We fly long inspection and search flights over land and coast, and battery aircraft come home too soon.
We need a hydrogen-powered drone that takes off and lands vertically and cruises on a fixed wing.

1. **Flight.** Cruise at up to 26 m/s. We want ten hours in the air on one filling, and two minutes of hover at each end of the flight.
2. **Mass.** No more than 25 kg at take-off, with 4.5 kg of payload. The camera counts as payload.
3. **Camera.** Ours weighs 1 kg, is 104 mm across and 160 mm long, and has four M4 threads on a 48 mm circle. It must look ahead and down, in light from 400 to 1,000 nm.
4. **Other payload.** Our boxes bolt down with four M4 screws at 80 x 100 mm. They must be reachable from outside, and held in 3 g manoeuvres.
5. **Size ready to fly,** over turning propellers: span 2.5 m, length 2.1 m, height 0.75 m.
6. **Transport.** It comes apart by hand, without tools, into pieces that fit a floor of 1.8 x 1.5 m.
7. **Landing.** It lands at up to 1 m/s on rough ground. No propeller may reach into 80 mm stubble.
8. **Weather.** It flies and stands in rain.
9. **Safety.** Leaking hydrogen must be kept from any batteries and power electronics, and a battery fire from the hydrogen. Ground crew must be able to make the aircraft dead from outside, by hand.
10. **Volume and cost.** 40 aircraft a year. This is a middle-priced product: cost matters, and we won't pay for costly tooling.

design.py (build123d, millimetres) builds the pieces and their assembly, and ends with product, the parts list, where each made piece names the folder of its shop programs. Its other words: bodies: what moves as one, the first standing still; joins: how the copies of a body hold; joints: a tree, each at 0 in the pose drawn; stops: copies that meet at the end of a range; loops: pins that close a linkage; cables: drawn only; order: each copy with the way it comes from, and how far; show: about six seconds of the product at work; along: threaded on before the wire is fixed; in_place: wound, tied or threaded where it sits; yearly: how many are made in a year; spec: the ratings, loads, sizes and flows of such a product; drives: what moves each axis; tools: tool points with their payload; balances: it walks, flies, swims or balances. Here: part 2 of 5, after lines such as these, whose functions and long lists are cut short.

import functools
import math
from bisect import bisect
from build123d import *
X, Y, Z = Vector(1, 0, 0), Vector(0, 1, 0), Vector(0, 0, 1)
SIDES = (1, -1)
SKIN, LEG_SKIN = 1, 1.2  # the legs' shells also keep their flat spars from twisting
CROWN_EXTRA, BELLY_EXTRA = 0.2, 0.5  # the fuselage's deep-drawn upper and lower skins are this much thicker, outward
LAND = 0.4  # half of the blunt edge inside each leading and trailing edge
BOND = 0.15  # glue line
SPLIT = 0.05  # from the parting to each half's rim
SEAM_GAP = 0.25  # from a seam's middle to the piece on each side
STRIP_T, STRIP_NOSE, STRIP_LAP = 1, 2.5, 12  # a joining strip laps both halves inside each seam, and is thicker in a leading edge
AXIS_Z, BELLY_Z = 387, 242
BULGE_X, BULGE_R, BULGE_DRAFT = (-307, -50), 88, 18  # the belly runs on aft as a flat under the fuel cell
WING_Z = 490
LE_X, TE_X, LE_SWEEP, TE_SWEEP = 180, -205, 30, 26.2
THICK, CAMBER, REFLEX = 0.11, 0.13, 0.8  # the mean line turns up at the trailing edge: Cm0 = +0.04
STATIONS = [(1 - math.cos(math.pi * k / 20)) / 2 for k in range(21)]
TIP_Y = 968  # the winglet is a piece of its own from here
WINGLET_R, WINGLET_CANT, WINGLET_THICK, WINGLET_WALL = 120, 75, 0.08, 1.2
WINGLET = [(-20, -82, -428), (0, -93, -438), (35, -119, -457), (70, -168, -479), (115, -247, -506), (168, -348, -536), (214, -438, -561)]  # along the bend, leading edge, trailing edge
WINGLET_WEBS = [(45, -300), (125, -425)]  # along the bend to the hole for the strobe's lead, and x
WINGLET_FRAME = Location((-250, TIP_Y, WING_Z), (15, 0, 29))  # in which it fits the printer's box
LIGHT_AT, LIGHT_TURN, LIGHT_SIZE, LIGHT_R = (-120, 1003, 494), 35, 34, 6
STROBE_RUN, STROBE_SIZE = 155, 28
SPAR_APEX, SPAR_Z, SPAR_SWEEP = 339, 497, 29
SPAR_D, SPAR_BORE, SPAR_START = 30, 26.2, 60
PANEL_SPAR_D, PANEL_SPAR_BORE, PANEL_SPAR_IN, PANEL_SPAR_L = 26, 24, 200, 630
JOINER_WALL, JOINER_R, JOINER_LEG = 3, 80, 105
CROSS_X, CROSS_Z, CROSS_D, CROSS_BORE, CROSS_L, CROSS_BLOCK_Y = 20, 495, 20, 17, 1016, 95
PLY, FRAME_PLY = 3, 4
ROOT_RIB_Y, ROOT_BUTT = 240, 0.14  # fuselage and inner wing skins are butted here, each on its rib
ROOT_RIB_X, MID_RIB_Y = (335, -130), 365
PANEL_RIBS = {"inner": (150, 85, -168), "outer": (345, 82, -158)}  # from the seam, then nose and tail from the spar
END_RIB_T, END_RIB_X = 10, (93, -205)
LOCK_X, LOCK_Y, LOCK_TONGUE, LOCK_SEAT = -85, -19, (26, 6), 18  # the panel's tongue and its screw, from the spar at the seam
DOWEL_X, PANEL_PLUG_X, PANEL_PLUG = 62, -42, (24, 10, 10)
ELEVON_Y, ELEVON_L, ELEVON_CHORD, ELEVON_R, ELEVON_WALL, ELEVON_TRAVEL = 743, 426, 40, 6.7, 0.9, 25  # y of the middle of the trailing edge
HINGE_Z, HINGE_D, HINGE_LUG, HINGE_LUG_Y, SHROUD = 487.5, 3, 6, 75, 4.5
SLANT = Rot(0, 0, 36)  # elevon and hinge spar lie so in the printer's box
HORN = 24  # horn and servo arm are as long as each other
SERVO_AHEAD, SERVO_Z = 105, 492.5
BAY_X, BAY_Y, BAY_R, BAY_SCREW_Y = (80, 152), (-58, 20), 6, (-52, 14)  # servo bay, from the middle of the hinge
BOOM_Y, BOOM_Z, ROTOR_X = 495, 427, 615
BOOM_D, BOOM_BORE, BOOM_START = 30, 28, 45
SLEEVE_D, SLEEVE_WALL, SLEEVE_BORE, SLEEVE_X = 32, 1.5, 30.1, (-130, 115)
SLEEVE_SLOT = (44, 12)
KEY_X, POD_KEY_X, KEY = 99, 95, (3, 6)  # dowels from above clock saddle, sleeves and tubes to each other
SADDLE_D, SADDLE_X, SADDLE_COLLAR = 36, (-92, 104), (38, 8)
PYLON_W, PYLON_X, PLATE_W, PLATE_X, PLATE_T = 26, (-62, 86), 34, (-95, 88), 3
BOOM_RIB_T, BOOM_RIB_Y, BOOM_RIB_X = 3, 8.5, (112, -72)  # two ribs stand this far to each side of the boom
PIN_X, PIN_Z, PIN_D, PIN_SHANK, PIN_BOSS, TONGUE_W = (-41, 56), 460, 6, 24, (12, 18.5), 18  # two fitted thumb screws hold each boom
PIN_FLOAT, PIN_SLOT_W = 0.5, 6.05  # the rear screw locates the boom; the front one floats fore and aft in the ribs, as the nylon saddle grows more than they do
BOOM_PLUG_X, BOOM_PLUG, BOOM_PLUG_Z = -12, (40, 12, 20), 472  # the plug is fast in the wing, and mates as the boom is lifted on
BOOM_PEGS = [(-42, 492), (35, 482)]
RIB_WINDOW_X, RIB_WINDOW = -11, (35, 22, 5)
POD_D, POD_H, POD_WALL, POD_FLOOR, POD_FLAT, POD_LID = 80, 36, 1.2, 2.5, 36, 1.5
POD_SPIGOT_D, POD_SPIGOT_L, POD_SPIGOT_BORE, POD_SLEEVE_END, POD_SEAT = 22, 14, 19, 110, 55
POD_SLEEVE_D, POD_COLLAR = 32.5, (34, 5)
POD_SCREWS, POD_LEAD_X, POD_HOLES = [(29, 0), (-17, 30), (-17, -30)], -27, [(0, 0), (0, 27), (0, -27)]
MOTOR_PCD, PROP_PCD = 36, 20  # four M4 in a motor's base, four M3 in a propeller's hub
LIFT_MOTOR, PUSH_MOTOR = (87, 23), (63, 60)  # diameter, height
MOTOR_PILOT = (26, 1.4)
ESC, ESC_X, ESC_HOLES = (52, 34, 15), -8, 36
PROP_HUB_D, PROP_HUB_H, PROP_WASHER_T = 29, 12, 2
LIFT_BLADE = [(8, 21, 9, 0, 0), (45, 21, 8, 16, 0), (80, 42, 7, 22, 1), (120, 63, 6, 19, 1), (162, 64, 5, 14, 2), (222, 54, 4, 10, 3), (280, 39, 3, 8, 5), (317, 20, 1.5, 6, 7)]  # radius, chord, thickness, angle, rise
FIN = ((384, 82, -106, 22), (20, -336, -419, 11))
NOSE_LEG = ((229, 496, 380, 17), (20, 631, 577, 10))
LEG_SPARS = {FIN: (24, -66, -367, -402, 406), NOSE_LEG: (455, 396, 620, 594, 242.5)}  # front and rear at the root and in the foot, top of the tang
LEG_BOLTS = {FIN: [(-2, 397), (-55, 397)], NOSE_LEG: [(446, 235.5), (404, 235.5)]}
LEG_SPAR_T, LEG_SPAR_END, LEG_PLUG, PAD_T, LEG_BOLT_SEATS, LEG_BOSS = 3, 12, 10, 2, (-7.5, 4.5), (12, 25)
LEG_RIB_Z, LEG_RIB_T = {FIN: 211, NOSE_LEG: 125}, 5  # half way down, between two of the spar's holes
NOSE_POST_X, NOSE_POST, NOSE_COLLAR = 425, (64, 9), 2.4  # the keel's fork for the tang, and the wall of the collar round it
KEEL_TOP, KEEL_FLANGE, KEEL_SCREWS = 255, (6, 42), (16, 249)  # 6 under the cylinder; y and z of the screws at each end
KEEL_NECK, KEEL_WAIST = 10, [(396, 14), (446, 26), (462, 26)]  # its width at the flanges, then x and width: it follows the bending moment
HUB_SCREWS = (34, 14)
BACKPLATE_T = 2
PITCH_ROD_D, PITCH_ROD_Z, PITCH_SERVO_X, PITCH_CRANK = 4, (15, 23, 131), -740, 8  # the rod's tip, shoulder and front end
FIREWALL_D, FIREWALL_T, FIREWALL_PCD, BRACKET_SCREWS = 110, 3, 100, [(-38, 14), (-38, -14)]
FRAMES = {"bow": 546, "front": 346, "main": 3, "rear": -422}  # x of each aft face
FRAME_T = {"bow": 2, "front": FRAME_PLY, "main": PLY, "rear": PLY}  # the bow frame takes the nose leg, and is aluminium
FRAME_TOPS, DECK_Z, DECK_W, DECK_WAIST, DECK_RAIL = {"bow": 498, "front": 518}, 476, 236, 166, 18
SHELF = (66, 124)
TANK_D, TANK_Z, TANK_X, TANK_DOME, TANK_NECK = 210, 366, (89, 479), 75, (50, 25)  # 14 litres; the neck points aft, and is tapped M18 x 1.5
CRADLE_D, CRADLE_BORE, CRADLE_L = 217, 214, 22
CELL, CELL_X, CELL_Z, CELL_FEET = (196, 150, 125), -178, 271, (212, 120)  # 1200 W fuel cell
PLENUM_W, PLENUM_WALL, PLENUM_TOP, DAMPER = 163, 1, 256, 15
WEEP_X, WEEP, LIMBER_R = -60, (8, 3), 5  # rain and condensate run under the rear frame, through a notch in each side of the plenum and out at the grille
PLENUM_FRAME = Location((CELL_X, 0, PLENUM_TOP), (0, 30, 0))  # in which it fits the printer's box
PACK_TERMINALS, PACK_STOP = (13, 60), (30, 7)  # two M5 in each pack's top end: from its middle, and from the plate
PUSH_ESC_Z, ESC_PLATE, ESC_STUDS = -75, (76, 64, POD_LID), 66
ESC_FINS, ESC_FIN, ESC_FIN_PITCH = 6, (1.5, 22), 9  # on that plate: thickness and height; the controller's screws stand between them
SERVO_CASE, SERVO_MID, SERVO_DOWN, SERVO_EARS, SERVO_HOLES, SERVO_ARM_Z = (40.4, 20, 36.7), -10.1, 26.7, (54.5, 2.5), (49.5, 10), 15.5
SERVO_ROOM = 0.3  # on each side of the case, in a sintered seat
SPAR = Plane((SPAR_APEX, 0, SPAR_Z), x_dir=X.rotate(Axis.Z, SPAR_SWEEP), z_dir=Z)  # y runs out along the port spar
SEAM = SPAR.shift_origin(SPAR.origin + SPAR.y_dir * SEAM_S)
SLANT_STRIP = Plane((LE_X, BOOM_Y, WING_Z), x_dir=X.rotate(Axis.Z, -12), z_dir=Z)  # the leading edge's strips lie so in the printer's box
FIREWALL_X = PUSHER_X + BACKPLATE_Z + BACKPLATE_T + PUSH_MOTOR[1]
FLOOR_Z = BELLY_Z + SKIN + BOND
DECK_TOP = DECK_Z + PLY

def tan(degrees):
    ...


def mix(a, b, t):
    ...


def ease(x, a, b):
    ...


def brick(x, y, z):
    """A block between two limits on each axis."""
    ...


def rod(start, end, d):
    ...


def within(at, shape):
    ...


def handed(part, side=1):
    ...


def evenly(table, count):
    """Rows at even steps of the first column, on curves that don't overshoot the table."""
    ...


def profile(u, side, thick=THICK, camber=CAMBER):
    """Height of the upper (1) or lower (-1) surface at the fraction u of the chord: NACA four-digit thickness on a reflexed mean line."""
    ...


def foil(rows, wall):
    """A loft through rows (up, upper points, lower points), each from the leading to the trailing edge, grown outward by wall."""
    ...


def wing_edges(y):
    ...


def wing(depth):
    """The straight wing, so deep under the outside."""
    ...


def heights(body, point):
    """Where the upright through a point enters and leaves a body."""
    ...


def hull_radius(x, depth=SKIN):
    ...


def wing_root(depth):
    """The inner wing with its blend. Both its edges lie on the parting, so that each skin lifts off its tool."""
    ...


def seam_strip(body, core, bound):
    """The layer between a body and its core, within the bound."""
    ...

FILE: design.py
def make_deck_rail():
    """Under each edge of the payload bay's floor."""
    with BuildPart() as rail:
        with BuildSketch(Plane.XZ):
            Rectangle(FRAMES["front"] - FRAMES["main"] - FRAME_T["main"], DECK_RAIL, align=(Align.MAX, Align.MAX))
        extrude(amount=PLY / 2, both=True)
    return rail.part


def make_aft_deck():
    """A shelf on the rear frame, which keeps the compasses away from the heavy currents."""
    with BuildPart() as deck:
        with BuildSketch():
            Rectangle(*SHELF, align=(Align.MIN, Align.CENTER))
            Rectangle(FRAME_T["rear"], 40, align=(Align.MAX, Align.CENTER))
        extrude(amount=PLY)
    return deck.part


def make_cradle():
    with BuildPart() as cradle:
        with BuildSketch(Plane.XZ):
            bore, outside = CRADLE_BORE / 2, CRADLE_D / 2
            Polygon((bore, 0), (outside, 0), (outside, FRAME_PLY), (outside + 5, FRAME_PLY), (outside + 5, FRAME_PLY + 2), (outside, FRAME_PLY + 2), (outside, CRADLE_L), (bore, CRADLE_L), align=None)
        revolve(axis=Axis.Z)
        split(bisect_by=Plane((0, DECK_Z - TANK_Z - 0.5, 0), z_dir=-Y))  # the flange clears the deck and the keel
        split(bisect_by=Plane((0, KEEL_TOP - TANK_Z + 1, 0), z_dir=Y))
    return cradle.part


def make_battery_stop():
    """One at each end of a pack; the origin is the middle of its end face, and it lies toward +y."""
    with BuildPart() as stop:
        with BuildSketch():
            with Locations((0, 0.2)):
                RectangleRounded(*PACK_STOP, 2, align=(Align.CENTER, Align.MIN))
        extrude(amount=FRAME_PLY)
    return stop.part


def keel_ends():
    return FRAMES["front"] + FRAME_T["front"], FRAMES["bow"]


def keel_outline():
    (rear, front), (thick, width) = keel_ends(), KEEL_FLANGE
    half = [(rear, width), (rear + thick, width), (rear + thick, KEEL_NECK), *KEEL_WAIST, (front - thick, KEEL_NECK), (front - thick, width), (front, width)]
    with BuildSketch() as outline:
        Polygon(*((x, -w / 2) for x, w in half), *((x, w / 2) for x, w in half[::-1]), align=None)
        fillet([v for v in outline.vertices() if abs(v.Y) < width / 2 - 1], 5.5)
    return outline.sketch


def nose_post(grow=0):
    with BuildSketch() as post:
        with Locations((NOSE_POST_X, 0)):
            SlotOverall(*(size + 2 * grow for size in NOSE_POST))
    return post.sketch


def make_keel():
    """A beam between the two forward frames, with a fork through the belly for the nose leg's tang."""
    (rear, front), (y, z), low = keel_ends(), KEEL_SCREWS, NOSE_LEG[0][0] + 2 * SEAM_GAP
    with BuildPart() as keel:
        with BuildSketch(Plane.XY.offset(FLOOR_Z)):
            add(keel_outline())
        extrude(amount=KEEL_TOP - FLOOR_Z)
        with BuildSketch(Plane.XY.offset(FLOOR_Z)):
            add(nose_post())
            Rectangle(2 * front, LEG_SPAR_T + 0.2, mode=Mode.SUBTRACT)
        extrude(amount=low - FLOOR_Z)
        add([rod((x, -NOSE_POST[1], height), (x, NOSE_POST[1], height), 5.1) for x, height in LEG_BOLTS[NOSE_LEG]], mode=Mode.SUBTRACT)
        add([rod((rear, side * y, z), (front, side * y, z), 4) for side in SIDES], mode=Mode.SUBTRACT)
    return keel.part


def plenum_plan(inset):
    with BuildSketch(Plane.XY.offset(FLOOR_Z)) as plan:
        with Locations((BULGE_X[0], 0)):
            Rectangle(FRAMES["main"] - BOND - inset - BULGE_X[0], PLENUM_W - 2 * inset, align=(Align.MIN, Align.CENTER))
            fillet(plan.vertices().group_by(Axis.X)[-1], 40 - inset)
            Circle(PLENUM_W / 2 - inset)
    return plan.sketch


def make_plenum():
    """Covers the whole grille, leads its air to the fuel cell, carries the cell's dampers, and lets the bay's water out."""
    with BuildPart() as plenum:
        extrude(plenum_plan(0), amount=PLENUM_TOP - FLOOR_Z)
        extrude(plenum_plan(PLENUM_WALL), amount=PLENUM_TOP - FLOOR_Z - PLENUM_WALL, mode=Mode.SUBTRACT)
        with BuildSketch(Plane((CELL_X, 0, FLOOR_Z))):
            with GridLocations(*CELL_FEET, 2, 2):
                Circle(6)
        extrude(amount=PLENUM_TOP - FLOOR_Z)
        with BuildSketch(Plane((CELL_X, 0, PLENUM_TOP))):
            RectangleRounded(CELL[0] - 9, CELL[1] - 9, 7.5)
        extrude(amount=CELL_Z - 4 - PLENUM_TOP)
        with BuildSketch(Plane((CELL_X, 0, 0))):
            RectangleRounded(CELL[0] - 13, CELL[1] - 13, 5.5)
            with GridLocations(*CELL_FEET, 2, 2):
                Circle(2.5)
        extrude(amount=CELL_Z, mode=Mode.SUBTRACT)
        with BuildSketch(Plane((WEEP_X, 0, FLOOR_Z))):
            Rectangle(WEEP[0], 2 * PLENUM_W)
        extrude(amount=WEEP[1], mode=Mode.SUBTRACT)
    return handed(PLENUM_FRAME.inverse() * plenum.part)


def make_air_seal():
    with BuildPart() as seal:  # 6 thick, squeezed to 4
        with BuildSketch():
            RectangleRounded(CELL[0] - 4, CELL[1] - 4, 10)
            RectangleRounded(CELL[0] - 18, CELL[1] - 18, 3, mode=Mode.SUBTRACT)
        extrude(amount=6)
    return seal.part


# ---------------------------------------------------------------- Spars and ribs

def tube(d, bore, length):
    with BuildPart() as piece:
        with BuildSketch():
            Circle(d / 2)
            Circle(bore / 2, mode=Mode.SUBTRACT)
        extrude(amount=length)
    return piece.part


def joiner_centre():
    return Vector(SPAR_APEX - JOINER_R / math.cos(math.radians(SPAR_SWEEP)), 0, SPAR_Z)


def make_spar_joiner():
    """A bent tube that slides into both centre spars; the origin is the centre of the bend."""
    start = (X * JOINER_R).rotate(Axis.Z, SPAR_SWEEP)
    end = start + SPAR.y_dir * JOINER_LEG
    with BuildPart() as joiner:
        with BuildLine() as path:
            Line(end, start)
            ThreePointArc(start, X * JOINER_R, (start.X, -start.Y))
            Line((start.X, -start.Y), (end.X, -end.Y))
        with BuildSketch(Plane(end, z_dir=SPAR.y_dir)):
            Circle(PANEL_SPAR_D / 2)
            Circle(PANEL_SPAR_D / 2 - JOINER_WALL, mode=Mode.SUBTRACT)
        sweep(path=path.line)
    return joiner.part


def make_spar_block():
    """Holds the joiner's bend on the front frame; the origin is the centre of the bend."""
    face = FRAMES["front"] - joiner_centre().X
    with BuildPart() as block:
        add(brick((JOINER_R - 12, face), (-38, 38), (DECK_TOP - SPAR_Z, SPAR_Z - DECK_TOP)))
        for side in SIDES:
            add(rod((face - 1, side * 30, 0), (face + FRAME_PLY, side * 30, 0), 12))
        with BuildSketch(Plane.XZ):
            with Locations((JOINER_R - 15, 0)):
                SlotCenterToCenter(30, PANEL_SPAR_D + 0.2)
        revolve(axis=Axis.Z, mode=Mode.SUBTRACT)
    return block.part


def make_tube_block():
    """Holds the cross tube on the main frame; the origin is on the tube's axis."""
    face, foot = FRAMES["main"] + FRAME_T["main"] - CROSS_X, DECK_TOP - CROSS_Z
    with BuildPart() as block:
        with BuildSketch(Plane.XZ):
            Polygon((face, foot), (-face, foot), (-face, 8), (6, 14), (face, 24), align=None)
            Circle(CROSS_D / 2 + 0.1, mode=Mode.SUBTRACT)
        extrude(amount=10, both=True)
        add(rod((face + 1, 0, 0), (face - FRAME_T["main"], 0, 0), 12))
    return block.part


def rib_outline(body, at, front, rear, thick, inset=BOND, stations=STATIONS[::2]):
    """A rib in the x-z plane of at, so far inside the body over its whole thickness."""
    lower, upper = [], []
    for u in stations:
        x = mix(front, rear, u)
        lows, highs = zip(*(heights(body, at.from_local_coords((x, side * thick / 2))) for side in SIDES))
        lower.append((x, max(lows) + inset - at.origin.Z))
        upper.append((x, min(highs) - inset - at.origin.Z))
    with BuildSketch() as outline:
        with BuildLine():
            Spline(*upper)
            Line(upper[-1], lower[-1])
            Spline(*lower[::-1])
            Line(lower[0], upper[0])
        make_face()
    return outline.sketch


def spar_oval(y, thick):
    """Where the swept spar passes a rib that stands fore and aft at y."""
    slant = tan(SPAR_SWEEP)
    with BuildSketch() as oval:
        with Locations((SPAR_APEX - y * slant, SPAR_Z)):
            with GridLocations(thick * slant, 0, 2, 1):
                Ellipse((SPAR_D / 2 + 0.1) * math.hypot(1, slant), SPAR_D / 2 + 0.1)
            Rectangle(thick * slant, SPAR_D + 0.2)
    return oval.sketch


def make_root_rib(way):
    """The fuselage's (-1) or the wing's (1); the two are bonded face to face. From the main frame to the trailing edge they are closed, and seal the hydrogen's bay from the wing."""
    y = ROOT_RIB_Y + way * PLY / 2
    with BuildPart() as rib:
        with BuildSketch(Plane.XZ):
            add(rib_outline(wing_root(SKIN), Plane((0, y, 0)), ROOT_RIB_X[0], ROOT_RIB_X[1] + way * 0.4, PLY, BOND / 2, STATIONS))
            add(spar_oval(y, PLY), mode=Mode.SUBTRACT)
            with Locations((CROSS_X, CROSS_Z)):
                Circle(CROSS_D / 2 + 0.1, mode=Mode.SUBTRACT)
            for x, z, length, width in ((275, CROSS_Z, 70, 26), (110, CROSS_Z, 130, 34)):
                with Locations((x, z)):
                    SlotOverall(length, width, mode=Mode.SUBTRACT)
        extrude(amount=PLY / 2, both=True)
    return rib.part


def make_mid_rib():
    with BuildPart() as rib:
        with BuildSketch(Plane.XZ):
            add(rib_outline(wing_root(SKIN), Plane((0, MID_RIB_Y, 0)), 232, -95, PLY))
            add(spar_oval(MID_RIB_Y, PLY), mode=Mode.SUBTRACT)
            with Locations((CROSS_X, CROSS_Z)):
                Circle(CROSS_D / 2 + 0.1, mode=Mode.SUBTRACT)
            for x, z, length, width in ((192, CROSS_Z + 1, 56, 22), (74, CROSS_Z + 1, 72, 28), (-28, CROSS_Z - 4, 60, 16)):
                with Locations((x, z)):
                    SlotOverall(length, width, mode=Mode.SUBTRACT)
        extrude(amount=PLY / 2, both=True)
    return rib.part


def make_boom_rib(offset):
    """One of the pair that hangs a boom on both spars, with two tongues: the rear eye is reamed, and the front one is a slot."""
    y = BOOM_Y + offset
    with BuildPart() as rib:
        with BuildSketch(Plane.XZ):
            add(rib_outline(wing(SKIN), Plane((0, y, 0)), *BOOM_RIB_X, BOOM_RIB_T))
            with Locations(*((x, PIN_Z + 12) for x in PIN_X)):
                SlotCenterToCenter(24, TONGUE_W, rotation=90)
            with Locations((PIN_X[0], PIN_Z), *BOOM_PEGS):
                Circle(PIN_D / 2, mode=Mode.SUBTRACT)
            with Locations((PIN_X[1], PIN_Z)):
                SlotCenterToCenter(2 * PIN_FLOAT, PIN_SLOT_W, mode=Mode.SUBTRACT)
            add(spar_oval(y, BOOM_RIB_T), mode=Mode.SUBTRACT)
            with Locations((CROSS_X, CROSS_Z)):
                Circle(CROSS_D / 2 + 0.1, mode=Mode.SUBTRACT)
            with Locations((RIB_WINDOW_X, CROSS_Z)):
                RectangleRounded(*RIB_WINDOW, mode=Mode.SUBTRACT)
        extrude(amount=BOOM_RIB_T / 2, both=True)
    return rib.part


def make_boom_block():
    """Spaces a pair of boom ribs, lines up their eyes by its pegs, and backs the boom's plug."""
    half, (length, height, radius) = BOOM_RIB_Y - BOOM_RIB_T / 2, RIB_WINDOW
    rear, front, top = BOOM_PEGS[0][0] - 6, BOOM_PEGS[1][0] + 6, BOOM_PLUG_Z + BOOM_PLUG[2]
    with BuildPart() as block:
        with BuildSketch(Plane.XZ):
            Polygon((rear, CROSS_Z - 13), (CROSS_X - 10, CROSS_Z - 13), (CROSS_X + 8, CROSS_Z - 18), (front, CROSS_Z - 18), (front, CROSS_Z + 14), (RIB_WINDOW_X, CROSS_Z + 14), (rear, CROSS_Z + 10), align=None)
        extrude(amount=half, both=True)
        with BuildSketch(*(Plane.XZ.offset(side * half) for side in SIDES)):  # room for the grommets
            with Locations((RIB_WINDOW_X, CROSS_Z)):
                Rectangle(length + 3.6, 2 * height)
        extrude(amount=1.2, both=True, mode=Mode.SUBTRACT)
        with BuildSketch(Plane.XZ):
            with Locations((CROSS_X, CROSS_Z)):
                Circle(CROSS_D / 2 + 0.1)
            with Locations((BOOM_PLUG_X, top)):
                Rectangle(BOOM_PLUG[0] + 0.3, BOOM_PLUG[2], align=(Align.CENTER, Align.MAX))
            with Locations((RIB_WINDOW_X, top + 8.5)):  # for the panel's lead
                SlotOverall(length - 5, 9)
        extrude(amount=half, both=True, mode=Mode.SUBTRACT)
        for x, z in BOOM_PEGS:
            add(rod((x, -half - BOOM_RIB_T, z), (x, half + BOOM_RIB_T, z), PIN_D - 0.1))
    return block.part


def make_rib_grommet():
    length, height, radius = RIB_WINDOW
    with BuildPart() as grommet:
        with BuildSketch(*(Plane.XZ.offset(side * (BOOM_RIB_T + 1) / 2) for side in SIDES)):
            RectangleRounded(length + 3, height + 3, radius + 1.5)
        extrude(amount=0.5, both=True)
        with BuildSketch(Plane.XZ):
            RectangleRounded(*RIB_WINDOW)
        extrude(amount=BOOM_RIB_T / 2, both=True)
        with BuildSketch(Plane.XZ):
            RectangleRounded(length - 3, height - 3, radius - 1.5)
        extrude(amount=BOOM_RIB_T, both=True, mode=Mode.SUBTRACT)
    return grommet.part


def seam_rib(way, bore):
    """The rib on the outer (1) or inner (-1) side of the seam, in the seam's frame."""
    middle = way * (SEAM_GAP + END_RIB_T / 2)
    with BuildPart() as rib:
        with BuildSketch(Plane.XZ.offset(-middle)):
            add(rib_outline(wing(SKIN), SEAM.shift_origin(SEAM.origin + SEAM.y_dir * middle), *END_RIB_X, END_RIB_T))
            Circle(bore / 2, mode=Mode.SUBTRACT)
            with Locations((DOWEL_X, -1)):
                Circle(3.1, mode=Mode.SUBTRACT)
            with Locations((PANEL_PLUG_X, 0)):
                RectangleRounded(PANEL_PLUG[0] + 0.3, PANEL_PLUG[1] + 0.3, 2, mode=Mode.SUBTRACT)
            for x, z, length, width in ((37, 0, 30, 26), (-135, -7.5, 50, 11)):
                with Locations((x, z)):
                    SlotOverall(length, width, mode=Mode.SUBTRACT)
        extrude(amount=END_RIB_T / 2, both=True)
        with BuildSketch(Plane.XZ.offset(-middle - way * END_RIB_T / 2)):  # hollow behind its web, but for the seats
            add(rib_outline(wing(SKIN), SEAM.shift_origin(SEAM.origin + SEAM.y_dir * middle), END_RIB_X[0] - 4, END_RIB_X[1] + 30, END_RIB_T, 1.6))
            Circle(bore / 2 + 3, mode=Mode.SUBTRACT)
            for x, length, height in ((0, 6, 60), (DOWEL_X, 11, 60), (PANEL_PLUG_X, PANEL_PLUG[0] + 4, PANEL_PLUG[1] + 4), (LOCK_X, LOCK_TONGUE[0] + 8, 60)):
                with Locations((x, 0)):
                    Rectangle(length, height, mode=Mode.SUBTRACT)
        extrude(amount=END_RIB_T - 1.5, both=True, mode=Mode.SUBTRACT)
    return rib.part


def make_end_rib(side):
    width, thick = LOCK_TONGUE
    with BuildPart() as rib:
        add(seam_rib(-1, SPAR_D + 0.2))
        add(brick((LOCK_X - width / 2 - 3, LOCK_X + width / 2 + 3), (LOCK_Y - 10, -2), (-12, 7)))
        add(rod((LOCK_X, LOCK_Y, 0), (LOCK_X, LOCK_Y, LOCK_SEAT), 14))
        add(brick((LOCK_X - width / 2 - 0.2, LOCK_X + width / 2 + 0.2), (LOCK_Y - 10, 0), (-thick / 2 - 0.2, thick / 2 + 0.2)), mode=Mode.SUBTRACT)
        add(rod((LOCK_X, LOCK_Y, 0), (LOCK_X, LOCK_Y, LOCK_SEAT), 4.3), mode=Mode.SUBTRACT)
        add(rod((LOCK_X, LOCK_Y, 0), (LOCK_X, LOCK_Y, -12), 5), mode=Mode.SUBTRACT)
    return handed(rib.part, side)


def make_panel_root(side):
    width, thick = LOCK_TONGUE
    with BuildPart() as rib:
        add(seam_rib(1, PANEL_SPAR_D + 0.2))
        add(brick((LOCK_X - width / 2, LOCK_X + width / 2), (LOCK_Y - 9, 2), (-thick / 2, thick / 2)))
        chamfer(rib.faces().sort_by(Axis.Y)[0].edges(), 1)
        add(rod((LOCK_X, LOCK_Y, -thick), (LOCK_X, LOCK_Y, thick), 4.3), mode=Mode.SUBTRACT)
    return handed(rib.part, side)


def panel_rib_plane(which):
    return SEAM.shift_origin(SEAM.origin + SEAM.y_dir * PANEL_RIBS[which][0])


def make_panel_rib(which):
    with BuildPart() as rib:
        with BuildSketch(Plane.XZ):
            add(rib_outline(wing(SKIN), panel_rib_plane(which), *PANEL_RIBS[which][1:], PLY))
            Circle(PANEL_SPAR_D / 2 + 0.1, mode=Mode.SUBTRACT)
            for x, z, length, width in ((45, -1, 50, 20), (-48, -3, 54, 22), (-105, -7, 44, 13)):
                with Locations((x, z)):
                    SlotOverall(length, width, mode=Mode.SUBTRACT)
        extrude(amount=PLY / 2, both=True)
    return rib.part


# ---------------------------------------------------------------- Outer panels, elevons and winglets

@functools.cache
def hinge():
    """The middle of the port elevon's axis: y runs out along it and x is forward."""
    ahead = X.rotate(Axis.Z, TE_SWEEP)
    return Plane(Vector(wing_edges(ELEVON_Y)[1], ELEVON_Y, HINGE_Z) + ahead * ELEVON_CHORD, x_dir=ahead, z_dir=Z)


def bay_plan(grow):
    with BuildSketch() as plan:
        with Locations((sum(BAY_X) / 2, sum(BAY_Y) / 2)):
            RectangleRounded(BAY_X[1] - BAY_X[0] + 2 * grow, BAY_Y[1] - BAY_Y[0] + 2 * grow, BAY_R + grow)
    return plan.sketch


def make_panel_skin(half, side):
    with BuildPart() as skin:
        add(wing(0))
        add(brick((-600, 300), (400, TIP_Y - SEAM_GAP), (WING_Z + half * SPLIT, WING_Z + half * 50)), mode=Mode.INTERSECT)
        split(bisect_by=Plane(SEAM.origin + SEAM.y_dir * SEAM_GAP, z_dir=SEAM.y_dir))
        add(wing(SKIN), mode=Mode.SUBTRACT)
        with BuildSketch(hinge()):
            with Locations((SHROUD - 50, 0)):
                RectangleRounded(100, ELEVON_L + 4, 3.2)
        extrude(amount=50, both=True, mode=Mode.SUBTRACT)
        if half > 0:
            extrude(hinge().location * bay_plan(0), amount=50, mode=Mode.SUBTRACT)
    return handed(skin.part, side)


def make_edge_strip(part, side):
    """Inside the leading edge of an inner wing or a panel."""
    edge = Plane((LE_X, BOOM_Y, WING_Z), x_dir=X.rotate(Axis.Z, LE_SWEEP), z_dir=Z)
    way, body, span = (-1, wing_root, (ROOT_RIB_Y + PLY + BOND, 900)) if part == "inner" else (1, wing, (500, TIP_Y - 9))
    beside = SEAM.location * brick((-300, 300), (way * (SEAM_GAP + END_RIB_T + BOND), way * 700), (-50, 50))
    with BuildPart() as band:
        with BuildSketch(edge):
            Polygon((-9, 800), (-9, -170), (14, -330), (60, -330), (60, 800), align=None)  # it follows the edge into the root blend
        extrude(amount=40, both=True)
        add(brick((-600, 600), span, (400, 600)), mode=Mode.INTERSECT)
        add(beside, mode=Mode.INTERSECT)
    strip = seam_strip(body(SKIN + BOND), Pos(-edge.x_dir * STRIP_NOSE) * body(SKIN + BOND), band.part)
    return handed(within(SLANT_STRIP, strip), side)


def elevon_section(inset):
    tail = WING_Z - HINGE_Z
    with BuildSketch() as section:
        with BuildLine():
            CenterArc((0, 0), ELEVON_R - inset, 0, 360)
        make_face()
        edge, land = 3 * inset - ELEVON_CHORD - SKIN, LAND + SKIN - inset
        Polygon((-0.9, inset - ELEVON_R + 0.1), (-0.9, ELEVON_R - 0.1 - inset), (edge, tail + land), (edge, tail - land), align=None)
    return section.sketch


def make_elevon():
    half = ELEVON_L / 2
    with BuildPart() as elevon:
        with BuildSketch(Plane.XZ):
            add(elevon_section(0))
        extrude(amount=half, both=True)
        for start, end in ((4, HINGE_LUG_Y - 10), (HINGE_LUG_Y + 10, half - 8)):
            for side in SIDES:
                with BuildSketch(Plane.XZ.offset(side * start)):
                    add(elevon_section(ELEVON_WALL))
                extrude(amount=side * (end - start), mode=Mode.SUBTRACT)
        with BuildSketch(Plane.XZ):  # horn
            with BuildLine():
                Polyline((-3.5, HORN), (-20, 3), (-2.5, 3), (3.5, HORN))
                ThreePointArc((3.5, HORN), (0, HORN + 3.5), (-3.5, HORN))
            make_face()
            with Locations((0, HORN)):
                Circle(1.1, mode=Mode.SUBTRACT)
        extrude(amount=1.4, both=True)
        with BuildSketch(Plane.XZ):
            Circle(HINGE_D / 2 + 0.12)
            with Locations((-11, 0.6)):
                Circle(2.2)  # lets the powder out
        extrude(amount=half, both=True, mode=Mode.SUBTRACT)
        for side in SIDES:
            with BuildSketch(Plane.XZ.offset(side * HINGE_LUG_Y)):
                Circle(4.8)
                Polygon((0, 4.8), (0, -4.8), (8, -6), (8, 6), align=None)
            extrude(amount=HINGE_LUG / 2 + 0.3, both=True, mode=Mode.SUBTRACT)
    return handed(SLANT * elevon.part)


def make_hinge_spar():
    lugs = [side * y for y in (HINGE_LUG_Y, ELEVON_L / 2 + 0.5 + HINGE_LUG / 2) for side in SIDES]
    with BuildPart() as spar:
        with BuildSketch(Plane.XZ):
            add(rib_outline(wing(SKIN), hinge(), ELEVON_R + 5.5, ELEVON_R + 1.5, ELEVON_L))
        extrude(amount=max(lugs) + HINGE_LUG / 2, both=True)
        for y in lugs:
            with BuildSketch(Plane.XZ.offset(y)):
                Circle(4.2)
                Rectangle(ELEVON_R + 3, 5, align=(Align.MIN, Align.CENTER))
                Circle(HINGE_D / 2 + 0.05, mode=Mode.SUBTRACT)
            extrude(amount=HINGE_LUG / 2, both=True)
    return handed(SLANT * spar.part)


def make_hinge_rod():
    half = ELEVON_L / 2 + 0.5 + HINGE_LUG
    with BuildPart() as pin:
        with BuildSketch(Plane.XZ):
            Circle(HINGE_D / 2)
        extrude(amount=half, both=True)
    return pin.part


def wing_layer(plan, outer, inner):
    """What lies between two depths of the wing's top, over a plan in the hinge's frame."""
    body = within(hinge(), wing(0))
    with BuildPart() as layer:
        extrude(plan, amount=50)
        add(Pos(0, 0, -outer) * body, mode=Mode.INTERSECT)
        add(Pos(0, 0, -inner) * body, mode=Mode.SUBTRACT)
    return layer.part


def bay_seats():
    """Where the cover's screws bear, in the hinge's frame."""
    points = [Vector(sum(BAY_X) / 2, y) for y in BAY_SCREW_Y]
    return [p + Z * (round(heights(wing(0), hinge().from_local_coords(p))[1] - HINGE_Z) + 1) for p in points]


def elevon_servo():
    """The servo's place in the hinge's frame: its output points outboard and its long end forward."""
    return Plane((SERVO_AHEAD, -SERVO_ARM_Z, SERVO_Z - HINGE_Z), x_dir=-X, z_dir=Y)


def servo_posts(reach):
    """Two posts for a servo's ears, in the servo's frame; they reach so far along +y."""
    with BuildPart() as posts:
        for way in SIDES:
            add(brick([SERVO_MID + way * (SERVO_CASE[0] / 2 + x) for x in (SERVO_ROOM, 8.5)], (-SERVO_CASE[1] / 2, reach), (-9, 0)))
        with Locations((SERVO_MID, 0)):
            with GridLocations(*SERVO_HOLES, 2, 2):
                Hole(1.15, 9)
    return posts.part


def make_servo_cover(side):
    with BuildPart() as posts:
        add(elevon_servo().location * servo_posts(30))
        add(Pos(0, 0, -1) * within(hinge(), wing(0)), mode=Mode.INTERSECT)
    with BuildPart() as cover:
        add(wing_layer(bay_plan(-0.4), 0, 1.8))
        add(posts.part)
        for seat in bay_seats():
            add(rod(seat, seat - Z * 4, 8))
            add(rod(seat, seat - Z * 4, 3.2), mode=Mode.SUBTRACT)
        with BuildSketch():
            with Locations((SERVO_AHEAD - 3, 0)):
                SlotOverall(36, 7.5)
        extrude(amount=50, mode=Mode.SUBTRACT)
    return handed(cover.part, side)


def make_servo_frame(side):
    with BuildPart() as frame:
        add(wing_layer(bay_plan(8), SKIN + BOND + 0.05, 4.5))
        extrude(bay_plan(0), amount=50, mode=Mode.SUBTRACT)
        for seat, way in zip(bay_seats(), (-1, 1)):
            add(brick((seat.X - 5, seat.X + 5), (seat.Y - way * 5, seat.Y + way * 11), (seat.Z - 14, seat.Z - 4)))
            add(rod(seat, seat - Z * 14, 2.3), mode=Mode.SUBTRACT)
    return handed(frame.part, side)


def winglet_plane(run):
    """The winglet's section so far along its bend: x is forward and z is its own up."""
    bent = min(max(run, 0) / WINGLET_R, math.radians(WINGLET_CANT))
    out, up = Y.rotate(Axis.X, math.degrees(bent)), Z.rotate(Axis.X, math.degrees(bent))
    return Plane(Vector(0, TIP_Y, WING_Z + WINGLET_R) - up * WINGLET_R + out * (run - bent * WINGLET_R), x_dir=X, z_dir=up)


@functools.cache
def winglet_body(depth):
    rows = []
    for run, front, rear in evenly(WINGLET, 14):
        at, t = winglet_plane(run), ease(run, 0, WINGLET[-1][0])
        rows.append((at.z_dir, *([at.from_local_coords((mix(front, rear, u), 0, (front - rear) * profile(u, side, mix(THICK, WINGLET_THICK, t), CAMBER * (1 - t)))) for u in STATIONS] for side in SIDES)))
    return foil(rows, SKIN - depth)


def light_plane():
    """The middle of the tip light on the leading edge: x points out of it."""
    return Plane(LIGHT_AT, x_dir=X.rotate(Axis.Z, LIGHT_TURN), z_dir=Z)


def strobe_plane():
    """The middle of the front face of the trailing edge's lens."""
    at = winglet_plane(STROBE_RUN)
    rear = min(evenly(WINGLET, 100), key=lambda row: abs(row[0] - STROBE_RUN))[2]
    return at.shift_origin(at.origin + X * (round(rear) + STROBE_SIZE))


def light_room(grow):
    with BuildPart() as room:
        with BuildSketch(light_plane()):
            RectangleRounded(2 * (LIGHT_SIZE + grow), LIGHT_SIZE + 2 * grow, LIGHT_R + grow)
        extrude(amount=40, both=True)
    return room.part


def strobe_room(grow):
    return strobe_plane().location * brick((grow, -60), (-STROBE_SIZE / 2 - grow, STROBE_SIZE / 2 + grow), (-15, 15))

def make_winglet(side):
    with BuildPart() as webs:
        for run, x in WINGLET_WEBS:
            with BuildSketch(Plane.YZ.offset(x)):
                with Locations((winglet_plane(run).origin.Y, winglet_plane(run).origin.Z)):
                    Rectangle(300, 300)
                    Circle(4.5, mode=Mode.SUBTRACT)
            extrude(amount=WINGLET_WALL / 2, both=True)
    with BuildPart() as hollow:
        add(winglet_body(WINGLET_WALL))
        split(bisect_by=Plane((0, TIP_Y + 3, 0), z_dir=Y))
        split(bisect_by=Plane(winglet_plane(WINGLET[-1][0] - 4).origin, z_dir=-winglet_plane(WINGLET[-1][0]).y_dir))
        add(light_room(1.5), mode=Mode.SUBTRACT)
        add(strobe_room(1.5), mode=Mode.SUBTRACT)
        add(webs.part, mode=Mode.SUBTRACT)
    with BuildPart() as plug:  # enters the panel's skins
        add(wing(SKIN + BOND))
        add(brick((-355, -105), (TIP_Y - 8, TIP_Y + 2), (400, 600)), mode=Mode.INTERSECT)
    with BuildPart() as winglet:
        add(winglet_body(0))
        split(bisect_by=Plane((0, TIP_Y + SEAM_GAP, 0), z_dir=Y))
        add(plug.part)
        with BuildSketch(Plane.XZ.offset(-TIP_Y + 8)):  # open, but for a rim and the spar's seat
            for front, rear in ((-110, -172), (-224, -350)):
                add(rib_outline(wing(SKIN), Plane((0, TIP_Y - 2, 0)), front, rear, 13, 2.2))
        extrude(amount=-13, mode=Mode.SUBTRACT)
        add(rod(*(SEAM.origin + SEAM.y_dir * (PANEL_SPAR_L - PANEL_SPAR_IN + s) for s in (-30, 12)), PANEL_SPAR_D + 0.2), mode=Mode.SUBTRACT)
        add(hollow.part, mode=Mode.SUBTRACT)
        add(light_room(0), mode=Mode.SUBTRACT)
        add(strobe_room(0), mode=Mode.SUBTRACT)
        add(light_plane().location * rod((-LIGHT_SIZE + 1, 0, 0), (-LIGHT_SIZE - 4, 0, 0), 6), mode=Mode.SUBTRACT)
        add(strobe_plane().location * rod((-1, 0, 0), (4, 0, 0), 4), mode=Mode.SUBTRACT)
    return handed(WINGLET_FRAME.inverse() * winglet.part, side)


def make_light_lens(side):
    with BuildPart() as lens:
        add(within(light_plane(), winglet_body(0) & light_room(-BOND)))
        add(brick((-LIGHT_SIZE, -LIGHT_SIZE + 18), (-10.1, 10.1), (-3.1, 3.1)), mode=Mode.SUBTRACT)
        add(Pos(-2, 0) * within(light_plane(), winglet_body(SKIN)) & brick((5 - LIGHT_SIZE, 9), (2 - LIGHT_SIZE / 2, LIGHT_SIZE / 2 - 2), (-30, 30)), mode=Mode.SUBTRACT)
    return handed(lens.part, side)


def make_strobe_lens(side):
    with BuildPart() as lens:
        add(within(strobe_plane(), winglet_body(0) & strobe_room(-BOND)))
        add(rod((0, 0, 0), (-7, 0, 0), 3.2), mode=Mode.SUBTRACT)
    return handed(lens.part, side)


# ---------------------------------------------------------------- Fins and nose leg

def leg_row(z, front, rear, thick):
    return Y, *([Vector(mix(front, rear, u), profile(u, side, thick, 0), z) for u in STATIONS] for side in SIDES)


def leg_section(leg, z):
    root, foot = leg
    return [mix(a, b, (root[0] - z) / (root[0] - foot[0])) for a, b in zip(root, foot)]


@functools.cache
def leg_body(leg, depth):
    return foil([leg_row(*leg_section(leg, z)) for z in (leg[0][0] + 25, -10)], LEG_SKIN - depth)


def leg_slice(leg, depth, low, high):
    return leg_body(leg, depth) & brick((-800, 800), (-50, 50), (low, high))


def make_leg_shell(leg, side):
    with BuildPart() as shell:
        add(leg_slice(leg, 0, leg[1][0], leg[0][0]))
        split(bisect_by=Plane((0, SPLIT, 0), z_dir=Y))
        add(leg_body(leg, LEG_SKIN), mode=Mode.SUBTRACT)
    return handed(shell.part, side)


def leg_spar_outline(leg, grow=0):
    front, rear, toe, heel, top = LEG_SPARS[leg]
    with BuildSketch() as outline:
        Polygon((rear, top), (rear, leg[0][0]), (heel, LEG_SPAR_END), (toe, LEG_SPAR_END), (front, leg[0][0]), (front, top), align=None)
        if grow:
            offset(amount=grow, kind=Kind.INTERSECTION)
    return outline.sketch


def leg_spar_slot(leg):
    with BuildPart() as slot:
        with BuildSketch(Plane.XZ):
            add(leg_spar_outline(leg, BOND))
        extrude(amount=LEG_SPAR_T / 2 + 0.1, both=True)
    return slot.part


def make_leg_spar(leg):
    front, rear, toe, heel, top = LEG_SPARS[leg]
    with BuildPart() as spar:
        with BuildSketch(Plane.XZ):
            add(leg_spar_outline(leg))
            with Locations(*LEG_BOLTS[leg]):
                Circle(2.55, mode=Mode.SUBTRACT)
            for t in (0.15 + 0.09 * k for k in range(9)) if leg == FIN else (0.18 + 0.12 * k for k in range(6)):
                with Locations((mix(front + rear, toe + heel, t) / 2, mix(leg[0][0], LEG_SPAR_END, t))):
                    Circle(round(0.44 * mix(front - rear, toe - heel, t)) / 2, mode=Mode.SUBTRACT)
        extrude(amount=LEG_SPAR_T / 2, both=True)
    return spar.part


def make_leg_plug(leg):
    root, front, rear, thick = leg[0]
    with BuildPart() as plug:
        add(leg_slice(leg, LEG_SKIN + BOND, root - LEG_PLUG, root))
        add(brick((rear + 14, front + 20), (-50, 50), (0, root)), mode=Mode.INTERSECT)
        if leg == FIN:
            with BuildSketch():
                with Locations((44, 0)):
                    SlotOverall(40, 13)
            extrude(amount=root, mode=Mode.SUBTRACT)
        add(leg_spar_slot(leg), mode=Mode.SUBTRACT)
    return plug.part


def make_leg_rib(leg):
    """Ties the flat spar to both shells, so that it doesn't buckle sideways in a landing."""
    z = LEG_RIB_Z[leg]
    front, rear = leg_section(leg, z)[1:3]
    with BuildPart() as rib:
        add(leg_slice(leg, LEG_SKIN + BOND, z - LEG_RIB_T / 2, z + LEG_RIB_T / 2))
        add(brick((rear + 8, front + 20), (-50, 50), (0, 2 * z)), mode=Mode.INTERSECT)
        add(leg_spar_slot(leg), mode=Mode.SUBTRACT)
    return rib.part


def make_foot(leg):
    top, front, rear, thick = leg[1]
    with BuildPart() as foot:
        add(leg_slice(leg, 0, PAD_T, top - SEAM_GAP))
        add(leg_slice(leg, LEG_SKIN + BOND, top - 1, top + LEG_PLUG) & brick((rear + 8, 800), (-50, 50), (0, 100)))
        add(leg_spar_slot(leg), mode=Mode.SUBTRACT)
    return foot.part


def make_foot_pad():
    with BuildPart() as pad:
        with BuildSketch():
            SlotOverall(26, 9)
        extrude(amount=PAD_T)
    return pad.part


def leg_bolt_bosses(leg):
    d, length = LEG_BOSS
    return [rod((x, -length / 2, z), (x, length / 2, z), d) for x, z in LEG_BOLTS[leg]]


def leg_bolt_holes(leg):
    head, nut = LEG_BOLT_SEATS
    with BuildPart() as holes:
        for x, z in LEG_BOLTS[leg]:
            add(rod((x, head, z), (x, nut, z), 5.2))
            add(rod((x, head, z), (x, -20, z), 9))
            with BuildSketch(Plane((x, nut, z), x_dir=X, z_dir=Y)):
                RegularPolygon(4.1, 6, major_radius=False)
            extrude(amount=14)
    return holes.part


def make_nose_socket():
    """A collar under the belly: it fairs the keel's fork into the leg, and carries no load."""
    root, *section = NOSE_LEG[0]
    with BuildPart() as socket:
        add(foil([leg_row(BELLY_Z + 4, *(a - b for a, b in zip(section, (6, 14, 0)))), leg_row(root - 4, *(a + b for a, b in zip(section, (2, 4, 0))))], NOSE_COLLAR))
        add(leg_bolt_bosses(NOSE_LEG))
        add(brick((0, 800), (-50, 50), (root + SEAM_GAP, BELLY_Z - BELLY_EXTRA - SEAM_GAP)), mode=Mode.INTERSECT)
        extrude(nose_post(BOND), amount=KEEL_TOP, mode=Mode.SUBTRACT)
        add(leg_bolt_holes(NOSE_LEG), mode=Mode.SUBTRACT)
    return socket.part


# ---------------------------------------------------------------- Booms and lift drives

def make_saddle():
    """Pylon, boom barrel and fin socket in one. It is lifted on to the ribs' tongues, and its two screws draw its cheeks tight on them."""
    under = [(x, min(heights(wing(0), (x, BOOM_Y + side * PLATE_W / 2, 0))[0] for side in SIDES) - 2 * SEAM_GAP) for x in (PLATE_X[0] - 2, -40, 20, 60, PLATE_X[1] + 2)]
    root, *section = FIN[0]
    with BuildSketch() as slots:
        for x, play in zip(PIN_X, (0.3, 0.3 + PIN_FLOAT)):
            with Locations(*((x, side * BOOM_RIB_Y) for side in SIDES)):
                Rectangle(TONGUE_W + 2 * play, BOOM_RIB_T + 0.2)
    with BuildPart() as plate:
        with BuildSketch(Plane.XZ):
            with BuildLine():
                Spline(*under)
                Polyline(under[-1], (under[-1][0], under[-1][1] - PLATE_T), (under[0][0], under[0][1] - PLATE_T - 1), under[0])
            make_face()
        extrude(amount=PLATE_W, both=True)
        with BuildSketch():
            with Locations((sum(PLATE_X) / 2, 0)):
                SlotOverall(PLATE_X[1] - PLATE_X[0], PLATE_W)
        extrude(amount=WING_Z, mode=Mode.INTERSECT)
    with BuildPart() as saddle:
        add(foil([leg_row(BOOM_Z - 4, SADDLE_X[1] - 5, SADDLE_X[0] + 16, section[2]), leg_row(root - 4, section[0], section[1] - 3, section[2])], LEG_SKIN))
        split(bisect_by=Plane.XY.offset(root + SEAM_GAP))
        add(rod(*((x, 0, BOOM_Z) for x in SADDLE_X), SADDLE_D))
        add(rod(*((SADDLE_X[1] + x, 0, BOOM_Z) for x in (0, SADDLE_COLLAR[1])), SADDLE_COLLAR[0]))
        with BuildSketch(Plane.XY.offset(BOOM_Z)):
            with Locations((sum(PYLON_X) / 2, 0)):
                SlotOverall(PYLON_X[1] - PYLON_X[0], PYLON_W)
        extrude(amount=min(z for x, z in under) - 0.3 - BOOM_Z)
        add(plate.part)
        add(leg_bolt_bosses(FIN))
        add([rod((x, 0, PIN_Z), (x, PIN_BOSS[1], PIN_Z), PIN_BOSS[0]) for x in PIN_X])
        add(rod((-200, 0, BOOM_Z), (200, 0, BOOM_Z), SLEEVE_D + 0.2), mode=Mode.SUBTRACT)
        add(leg_spar_slot(FIN), mode=Mode.SUBTRACT)
        add(leg_bolt_holes(FIN), mode=Mode.SUBTRACT)
        with BuildSketch(Plane.XY.offset(PIN_Z - TONGUE_W / 2 - 0.5)):  # slots for the tongues
            add(slots.sketch)
        extrude(amount=40, mode=Mode.SUBTRACT)
        with BuildSketch(Plane.XY.offset(BOOM_Z + SADDLE_D / 2)):  # pockets
            for x, length, width in ((27, 34, PYLON_W - 5), (75, 14, PYLON_W - 11)):
                with Locations((x, 0)):
                    RectangleRounded(length, width, 4)
        extrude(amount=40, mode=Mode.SUBTRACT)
        with BuildSketch(Plane.XY.offset(BOOM_PLUG_Z - 1.5)):  # lead-ins
            add(slots.sketch)
        extrude(amount=3.5, taper=-15, mode=Mode.SUBTRACT)
        with BuildSketch(Plane.XY.offset(BOOM_PLUG_Z - BOOM_PLUG[2])):  # seat of the socket
            with Locations((BOOM_PLUG_X, 0)):
                RectangleRounded(BOOM_PLUG[0] + 0.3, BOOM_PLUG[1] + 0.3, 2)
        extrude(amount=40, mode=Mode.SUBTRACT)
        with BuildSketch(Plane.XY.offset(BOOM_Z)):  # duct for its leads, which keeps them off the edges of the sleeve's slot
            with Locations((BOOM_PLUG_X, 0)):
                RectangleRounded(BOOM_PLUG[0], SLEEVE_SLOT[1] - 2, 2)
        extrude(amount=40, mode=Mode.SUBTRACT)
        with BuildSketch(Plane.XY.offset(root)):
            with Locations((52, 0)):
                SlotOverall(46, 15)
        extrude(amount=24, mode=Mode.SUBTRACT)
        add([rod((x, -PYLON_W, PIN_Z), (x, PYLON_W, PIN_Z), PIN_D) for x in PIN_X], mode=Mode.SUBTRACT)
        add(rod((KEY_X, 0, BOOM_Z), (KEY_X, 0, BOOM_Z + SADDLE_D), KEY[0] + 0.1), mode=Mode.SUBTRACT)
    return saddle.part


def turned(*points):
    """A body of revolution about z, from its (radius, z) outline."""
    with BuildPart() as body:
        with BuildSketch(Plane.XZ):
            Polygon(*points, align=None)
        revolve(axis=Axis.Z)
    return body.part


def make_boom_sleeve():
    """Along z, with y up; a boom tube is bonded into each end."""
    rear, front = SLEEVE_X
    seat, outside, core = SLEEVE_BORE / 2, SLEEVE_D / 2, SLEEVE_D / 2 - SLEEVE_WALL
    with BuildPart() as sleeve:
        add(turned((seat + 0.3, rear), (outside - 0.3, rear), (outside, rear + 0.3), (outside, front - 0.3), (outside - 0.3, front), (seat + 0.3, front), (seat, front - 0.3),
                   (seat, BOOM_START), (core, BOOM_START), (core, -BOOM_START), (seat, -BOOM_START), (seat, rear + 0.3)))
        with BuildSketch(Plane((0, 0, BOOM_PLUG_X), x_dir=Z, z_dir=Y)):  # for the motor leads
            SlotOverall(*SLEEVE_SLOT)
        extrude(amount=outside, mode=Mode.SUBTRACT)
        add([rod((0, 0, end * KEY_X), (0, outside, end * KEY_X), KEY[0] + 0.1) for end in SIDES], mode=Mode.SUBTRACT)
    return sleeve.part


def make_boom_tube():
    """Along z from the pod's end, with y up."""
    with BuildPart() as boom:
        add(tube(BOOM_D, BOOM_BORE, ROTOR_X - POD_SEAT - BOOM_START))
        add([rod((0, 0, z - POD_SEAT), (0, BOOM_D, z - POD_SEAT), KEY[0] + 0.1) for z in (POD_KEY_X, ROTOR_X - KEY_X)], mode=Mode.SUBTRACT)
    return boom.part


def make_pod_sleeve():
    """Along z from the motor's axis, with y up."""
    start, spigot, seat, outside = POD_FLAT - POD_SPIGOT_L, POD_SPIGOT_D / 2 - 0.025, SLEEVE_BORE / 2, POD_SLEEVE_D / 2
    collar, step, core = POD_COLLAR[0] / 2, POD_SLEEVE_END - POD_COLLAR[1], SLEEVE_D / 2 - SLEEVE_WALL
    with BuildPart() as sleeve:
        add(turned((POD_SPIGOT_BORE / 2, start), (spigot - 0.5, start), (spigot, start + 0.5), (spigot, POD_FLAT), (outside, POD_FLAT), (outside, step - 1), (collar, step), (collar, POD_SLEEVE_END - 0.5), (collar - 0.5, POD_SLEEVE_END),
                   (seat + 0.5, POD_SLEEVE_END), (seat, POD_SLEEVE_END - 0.5), (seat, POD_SEAT), (core, POD_SEAT), (core, POD_FLAT + 3), (POD_SPIGOT_BORE / 2 + 0.5, POD_FLAT + 3), (POD_SPIGOT_BORE / 2, POD_FLAT + 2.5)))
        add(rod((0, 0, POD_SCREWS[0][0]), (0, outside, POD_SCREWS[0][0]), 3.2), mode=Mode.SUBTRACT)  # one lid screw pins it
        add(rod((0, 0, POD_KEY_X), (0, collar, POD_KEY_X), KEY[0] + 0.1), mode=Mode.SUBTRACT)
    return sleeve.part


def pod_outline():
    with BuildSketch() as outline:
        Circle(POD_D / 2)
        with Locations((POD_FLAT + 10, 0)):
            Rectangle(20, POD_D, mode=Mode.SUBTRACT)
    return outline.sketch


def pod_pocket():
    with BuildSketch() as pocket:
        Circle(POD_D / 2 - POD_WALL)
        with Locations((POD_FLAT - POD_SPIGOT_L + 15, 0)):
            RectangleRounded(30, POD_SPIGOT_D + 5, 4, mode=Mode.SUBTRACT)
        with Locations(*POD_SCREWS[1:]):
            Circle(4.5, mode=Mode.SUBTRACT)
        offset(amount=-6.5)  # in and out again, which leaves corners for a 12 mm cutter
        offset(amount=6.5)
    return pocket.sketch


def make_pod():
    """The origin is where the motor's and the boom's axes cross; the boom lies toward +x."""
    bottom, top = -POD_H / 2, POD_H / 2 - POD_LID
    with BuildPart() as pod:
        with BuildSketch(Plane.XY.offset(bottom)):
            add(pod_outline())
            with PolarLocations(MOTOR_PCD / 2, 4, 45):
                Circle(2.25, mode=Mode.SUBTRACT)
            with Locations(*POD_HOLES, (POD_LEAD_X, 0)):
                Circle(6, mode=Mode.SUBTRACT)
        extrude(amount=top - bottom)
        with BuildSketch(Plane.XY.offset(top)):
            add(pod_pocket())
        extrude(amount=bottom + POD_FLOOR - top, mode=Mode.SUBTRACT)
        add(rod((POD_FLAT - POD_SPIGOT_L - 1, 0, 0), (POD_FLAT, 0, 0), POD_SPIGOT_D), mode=Mode.SUBTRACT)
        with Locations(*((x, y, top) for x, y in POD_SCREWS)):
            Hole(1.5, 10)
            Hole(1.25, 12.5)
    return pod.part


def make_pod_lid():  # carries the motor controller and cools it
    with BuildPart() as lid:
        with BuildSketch():
            add(pod_outline())
            with Locations(*POD_SCREWS, *((ESC_X + way * ESC_HOLES / 2, 0) for way in SIDES)):
                Circle(1.7, mode=Mode.SUBTRACT)
        extrude(amount=POD_LID)
    return lid.part


def make_prop_washer():
    with BuildPart() as washer:
        with BuildSketch():
            Circle(PROP_HUB_D / 2)
            Circle(3, mode=Mode.SUBTRACT)
            with PolarLocations(PROP_PCD / 2, 4, 45):
                Circle(1.7, mode=Mode.SUBTRACT)
        extrude(amount=PROP_WASHER_T)
    return washer.part


def blade(table):
    """Along x, with its leading edge toward +y and +z."""
    rows = []
    for radius, chord, thick, angle, rise in evenly(table, 18):
        ahead, up = Y.rotate(Axis.X, angle), Z.rotate(Axis.X, angle)
        nose = Vector(radius, 0, rise) + ahead * (0.3 * table[0][1] + 0.2 * chord)
        rows.append((up, *([nose - ahead * (chord * u) + up * (side * thick * u * (1 - u) * (2.6 - 1.3 * u)) for u in (0, 1 / 3, 2 / 3, 1)] for side in SIDES)))
    return foil(rows, 0)


def make_lift_propeller(sense):
    one = blade(LIFT_BLADE)
    with BuildPart() as propeller:
        Cylinder(PROP_HUB_D / 2, PROP_HUB_H)
        with PolarLocations(0, 2):
            add(one)
        Hole(5)
        with PolarLocations(PROP_PCD / 2, 4, 45):
            Hole(1.6)
    return handed(propeller.part, sense)


def motor_bearings(size):
    """Bore, outside, width, and the heights of the two bearings."""
    return (12, 21, 5, (1, size[1] - 12)) if size != PUSH_MOTOR else (10, 22, 6, (1, size[1] - 13))


def make_motor_base(size):
    """The base lies on z = 0 and the bell is toward +z."""
    d, height = size
    bore, outside, width, seats = motor_bearings(size)
    with BuildPart() as base:
        Cylinder(d / 2 - 4, 2.5, align=(Align.CENTER, Align.CENTER, Align.MIN))
        Cylinder(MOTOR_PCD / 2 + 4, 7, align=(Align.CENTER, Align.CENTER, Align.MIN))
        Cylinder(outside / 2 + 2, seats[1] + width, align=(Align.CENTER, Align.CENTER, Align.MIN))
        if size == PUSH_MOTOR:
            Cylinder(MOTOR_PILOT[0] / 2 - 0.02, MOTOR_PILOT[1], align=(Align.CENTER, Align.CENTER, Align.MAX))
        Hole(outside / 2)
        with PolarLocations(MOTOR_PCD / 2, 4, 45):
            Hole(2)
    return base.part


def make_motor_windings(size):
    d, height = size
    with BuildPart() as stator:
        with BuildSketch(Plane.XY.offset(7)):
            Circle(d / 2 - 3.3)
            Circle(motor_bearings(size)[1] / 2 + 2, mode=Mode.SUBTRACT)
            with PolarLocations(d / 2 - 8, 12 if size == PUSH_MOTOR else 36):
                Rectangle(12, 1.2, mode=Mode.SUBTRACT)
        extrude(amount=height - 14)
    return stator.part


def make_motor_bearing(size):
    bore, outside, width, seats = motor_bearings(size)
    return tube(outside, bore + 0.06, width)


def make_motor_bell(size):
    d, height = size
    shaft, lift = motor_bearings(size)[0] / 2, size != PUSH_MOTOR
    core = 3 if lift else PITCH_ROD_D / 2 + 0.25  # the pusher's shaft is hollow for the pitch rod
    with BuildPart() as bell:
        add(turned((core, 0.5), (shaft, 0.5), (shaft, height - 6.5), (shaft + 8, height - 6.5), (shaft + 8, height - 5.5), (d / 2 - 3, height - 5.5), (d / 2 - 3, 3), (d / 2, 3),
                   (d / 2, height - 4.5), (d / 2 - 2, height - 3), (22, height), (core, height)))
        if not lift:
            add(turned((core, height), (shaft - 0.02, height), (shaft - 0.02, height + BACKPLATE_T - 0.3), (core, height + BACKPLATE_T - 0.3)))  # pilot for the backplate
        if lift:
            with PolarLocations(PROP_PCD / 2, 4, 45):
                add(rod((0, 0, height - 7), (0, 0, height), 3), mode=Mode.SUBTRACT)
        else:
            with GridLocations(*HUB_SCREWS, 2, 2):
                add(rod((0, 0, height - 6), (0, 0, height), 3), mode=Mode.SUBTRACT)
    return bell.part


def make_esc():
    """Its cooling face lies on z = 0, with the case below."""
    with BuildPart() as esc:
        with BuildSketch():
            RectangleRounded(*ESC[:2], 4)
        extrude(amount=-ESC[2])
        with GridLocations(ESC_HOLES, 0, 2, 1):
            Hole(1.5, 8)
    return esc.part


# ---------------------------------------------------------------- Pusher with its pitch mechanism

def make_controller_plate():
    """A length of flanged heat sink profile. It carries the pusher's controller, on heat-conducting paste, in the rear frame's window; its fins stand upright in the air from the fuel cell's fans."""
    width, length, thick = ESC_PLATE
    with BuildPart() as plate:
        with BuildSketch(Plane.XZ) as section:
            Rectangle(width, thick, align=(Align.CENTER, Align.MIN))
            with Locations((0, thick)), GridLocations(ESC_FIN_PITCH, 0, ESC_FINS, 1):
                Rectangle(*ESC_FIN, align=(Align.CENTER, Align.MIN))
            fillet(section.vertices(), 0.5)
        extrude(amount=length / 2, both=True)
        for pitch in (ESC_HOLES, ESC_STUDS):
            with GridLocations(pitch, 0, 2, 1):
                Hole(1.7)
    return plate.part


def make_tail_ring():
    with BuildPart() as ring:
        with BuildSketch() as outline:
            Circle(hull_radius(FIREWALL_X + FIREWALL_T, SKIN + BOND))
            Circle(FIREWALL_PCD / 2 + 2, mode=Mode.SUBTRACT)
            with PolarLocations(FIREWALL_PCD / 2, 4, 45):
                Circle(7)
                Circle(2.7, mode=Mode.SUBTRACT)  # for M4 clinch nuts
        extrude(amount=FIREWALL_T)
    return ring.part


def make_firewall():
    with BuildPart() as firewall:
        with BuildSketch():
            Circle(FIREWALL_D / 2)
            Circle(MOTOR_PILOT[0] / 2, mode=Mode.SUBTRACT)  # centres both the motor and the pitch rod's guide
            for pcd in (MOTOR_PCD, FIREWALL_PCD):
                with PolarLocations(pcd / 2, 4, 45):
                    Circle(2.25, mode=Mode.SUBTRACT)
            with Locations(*BRACKET_SCREWS):
                Circle(2.25, mode=Mode.SUBTRACT)
            with PolarLocations(35, 3, -90, 270):  # cooling air, and the motor's lead
                SlotOverall(34, 20, rotation=90, mode=Mode.SUBTRACT)
        extrude(amount=FIREWALL_T)
    return firewall.part


def pitch_servo():
    """Its output points to port, just under the pitch rod, and its long end aft."""
    return Plane((PITCH_SERVO_X, -SERVO_ARM_Z, AXIS_Z - PITCH_CRANK), x_dir=X, z_dir=Y)
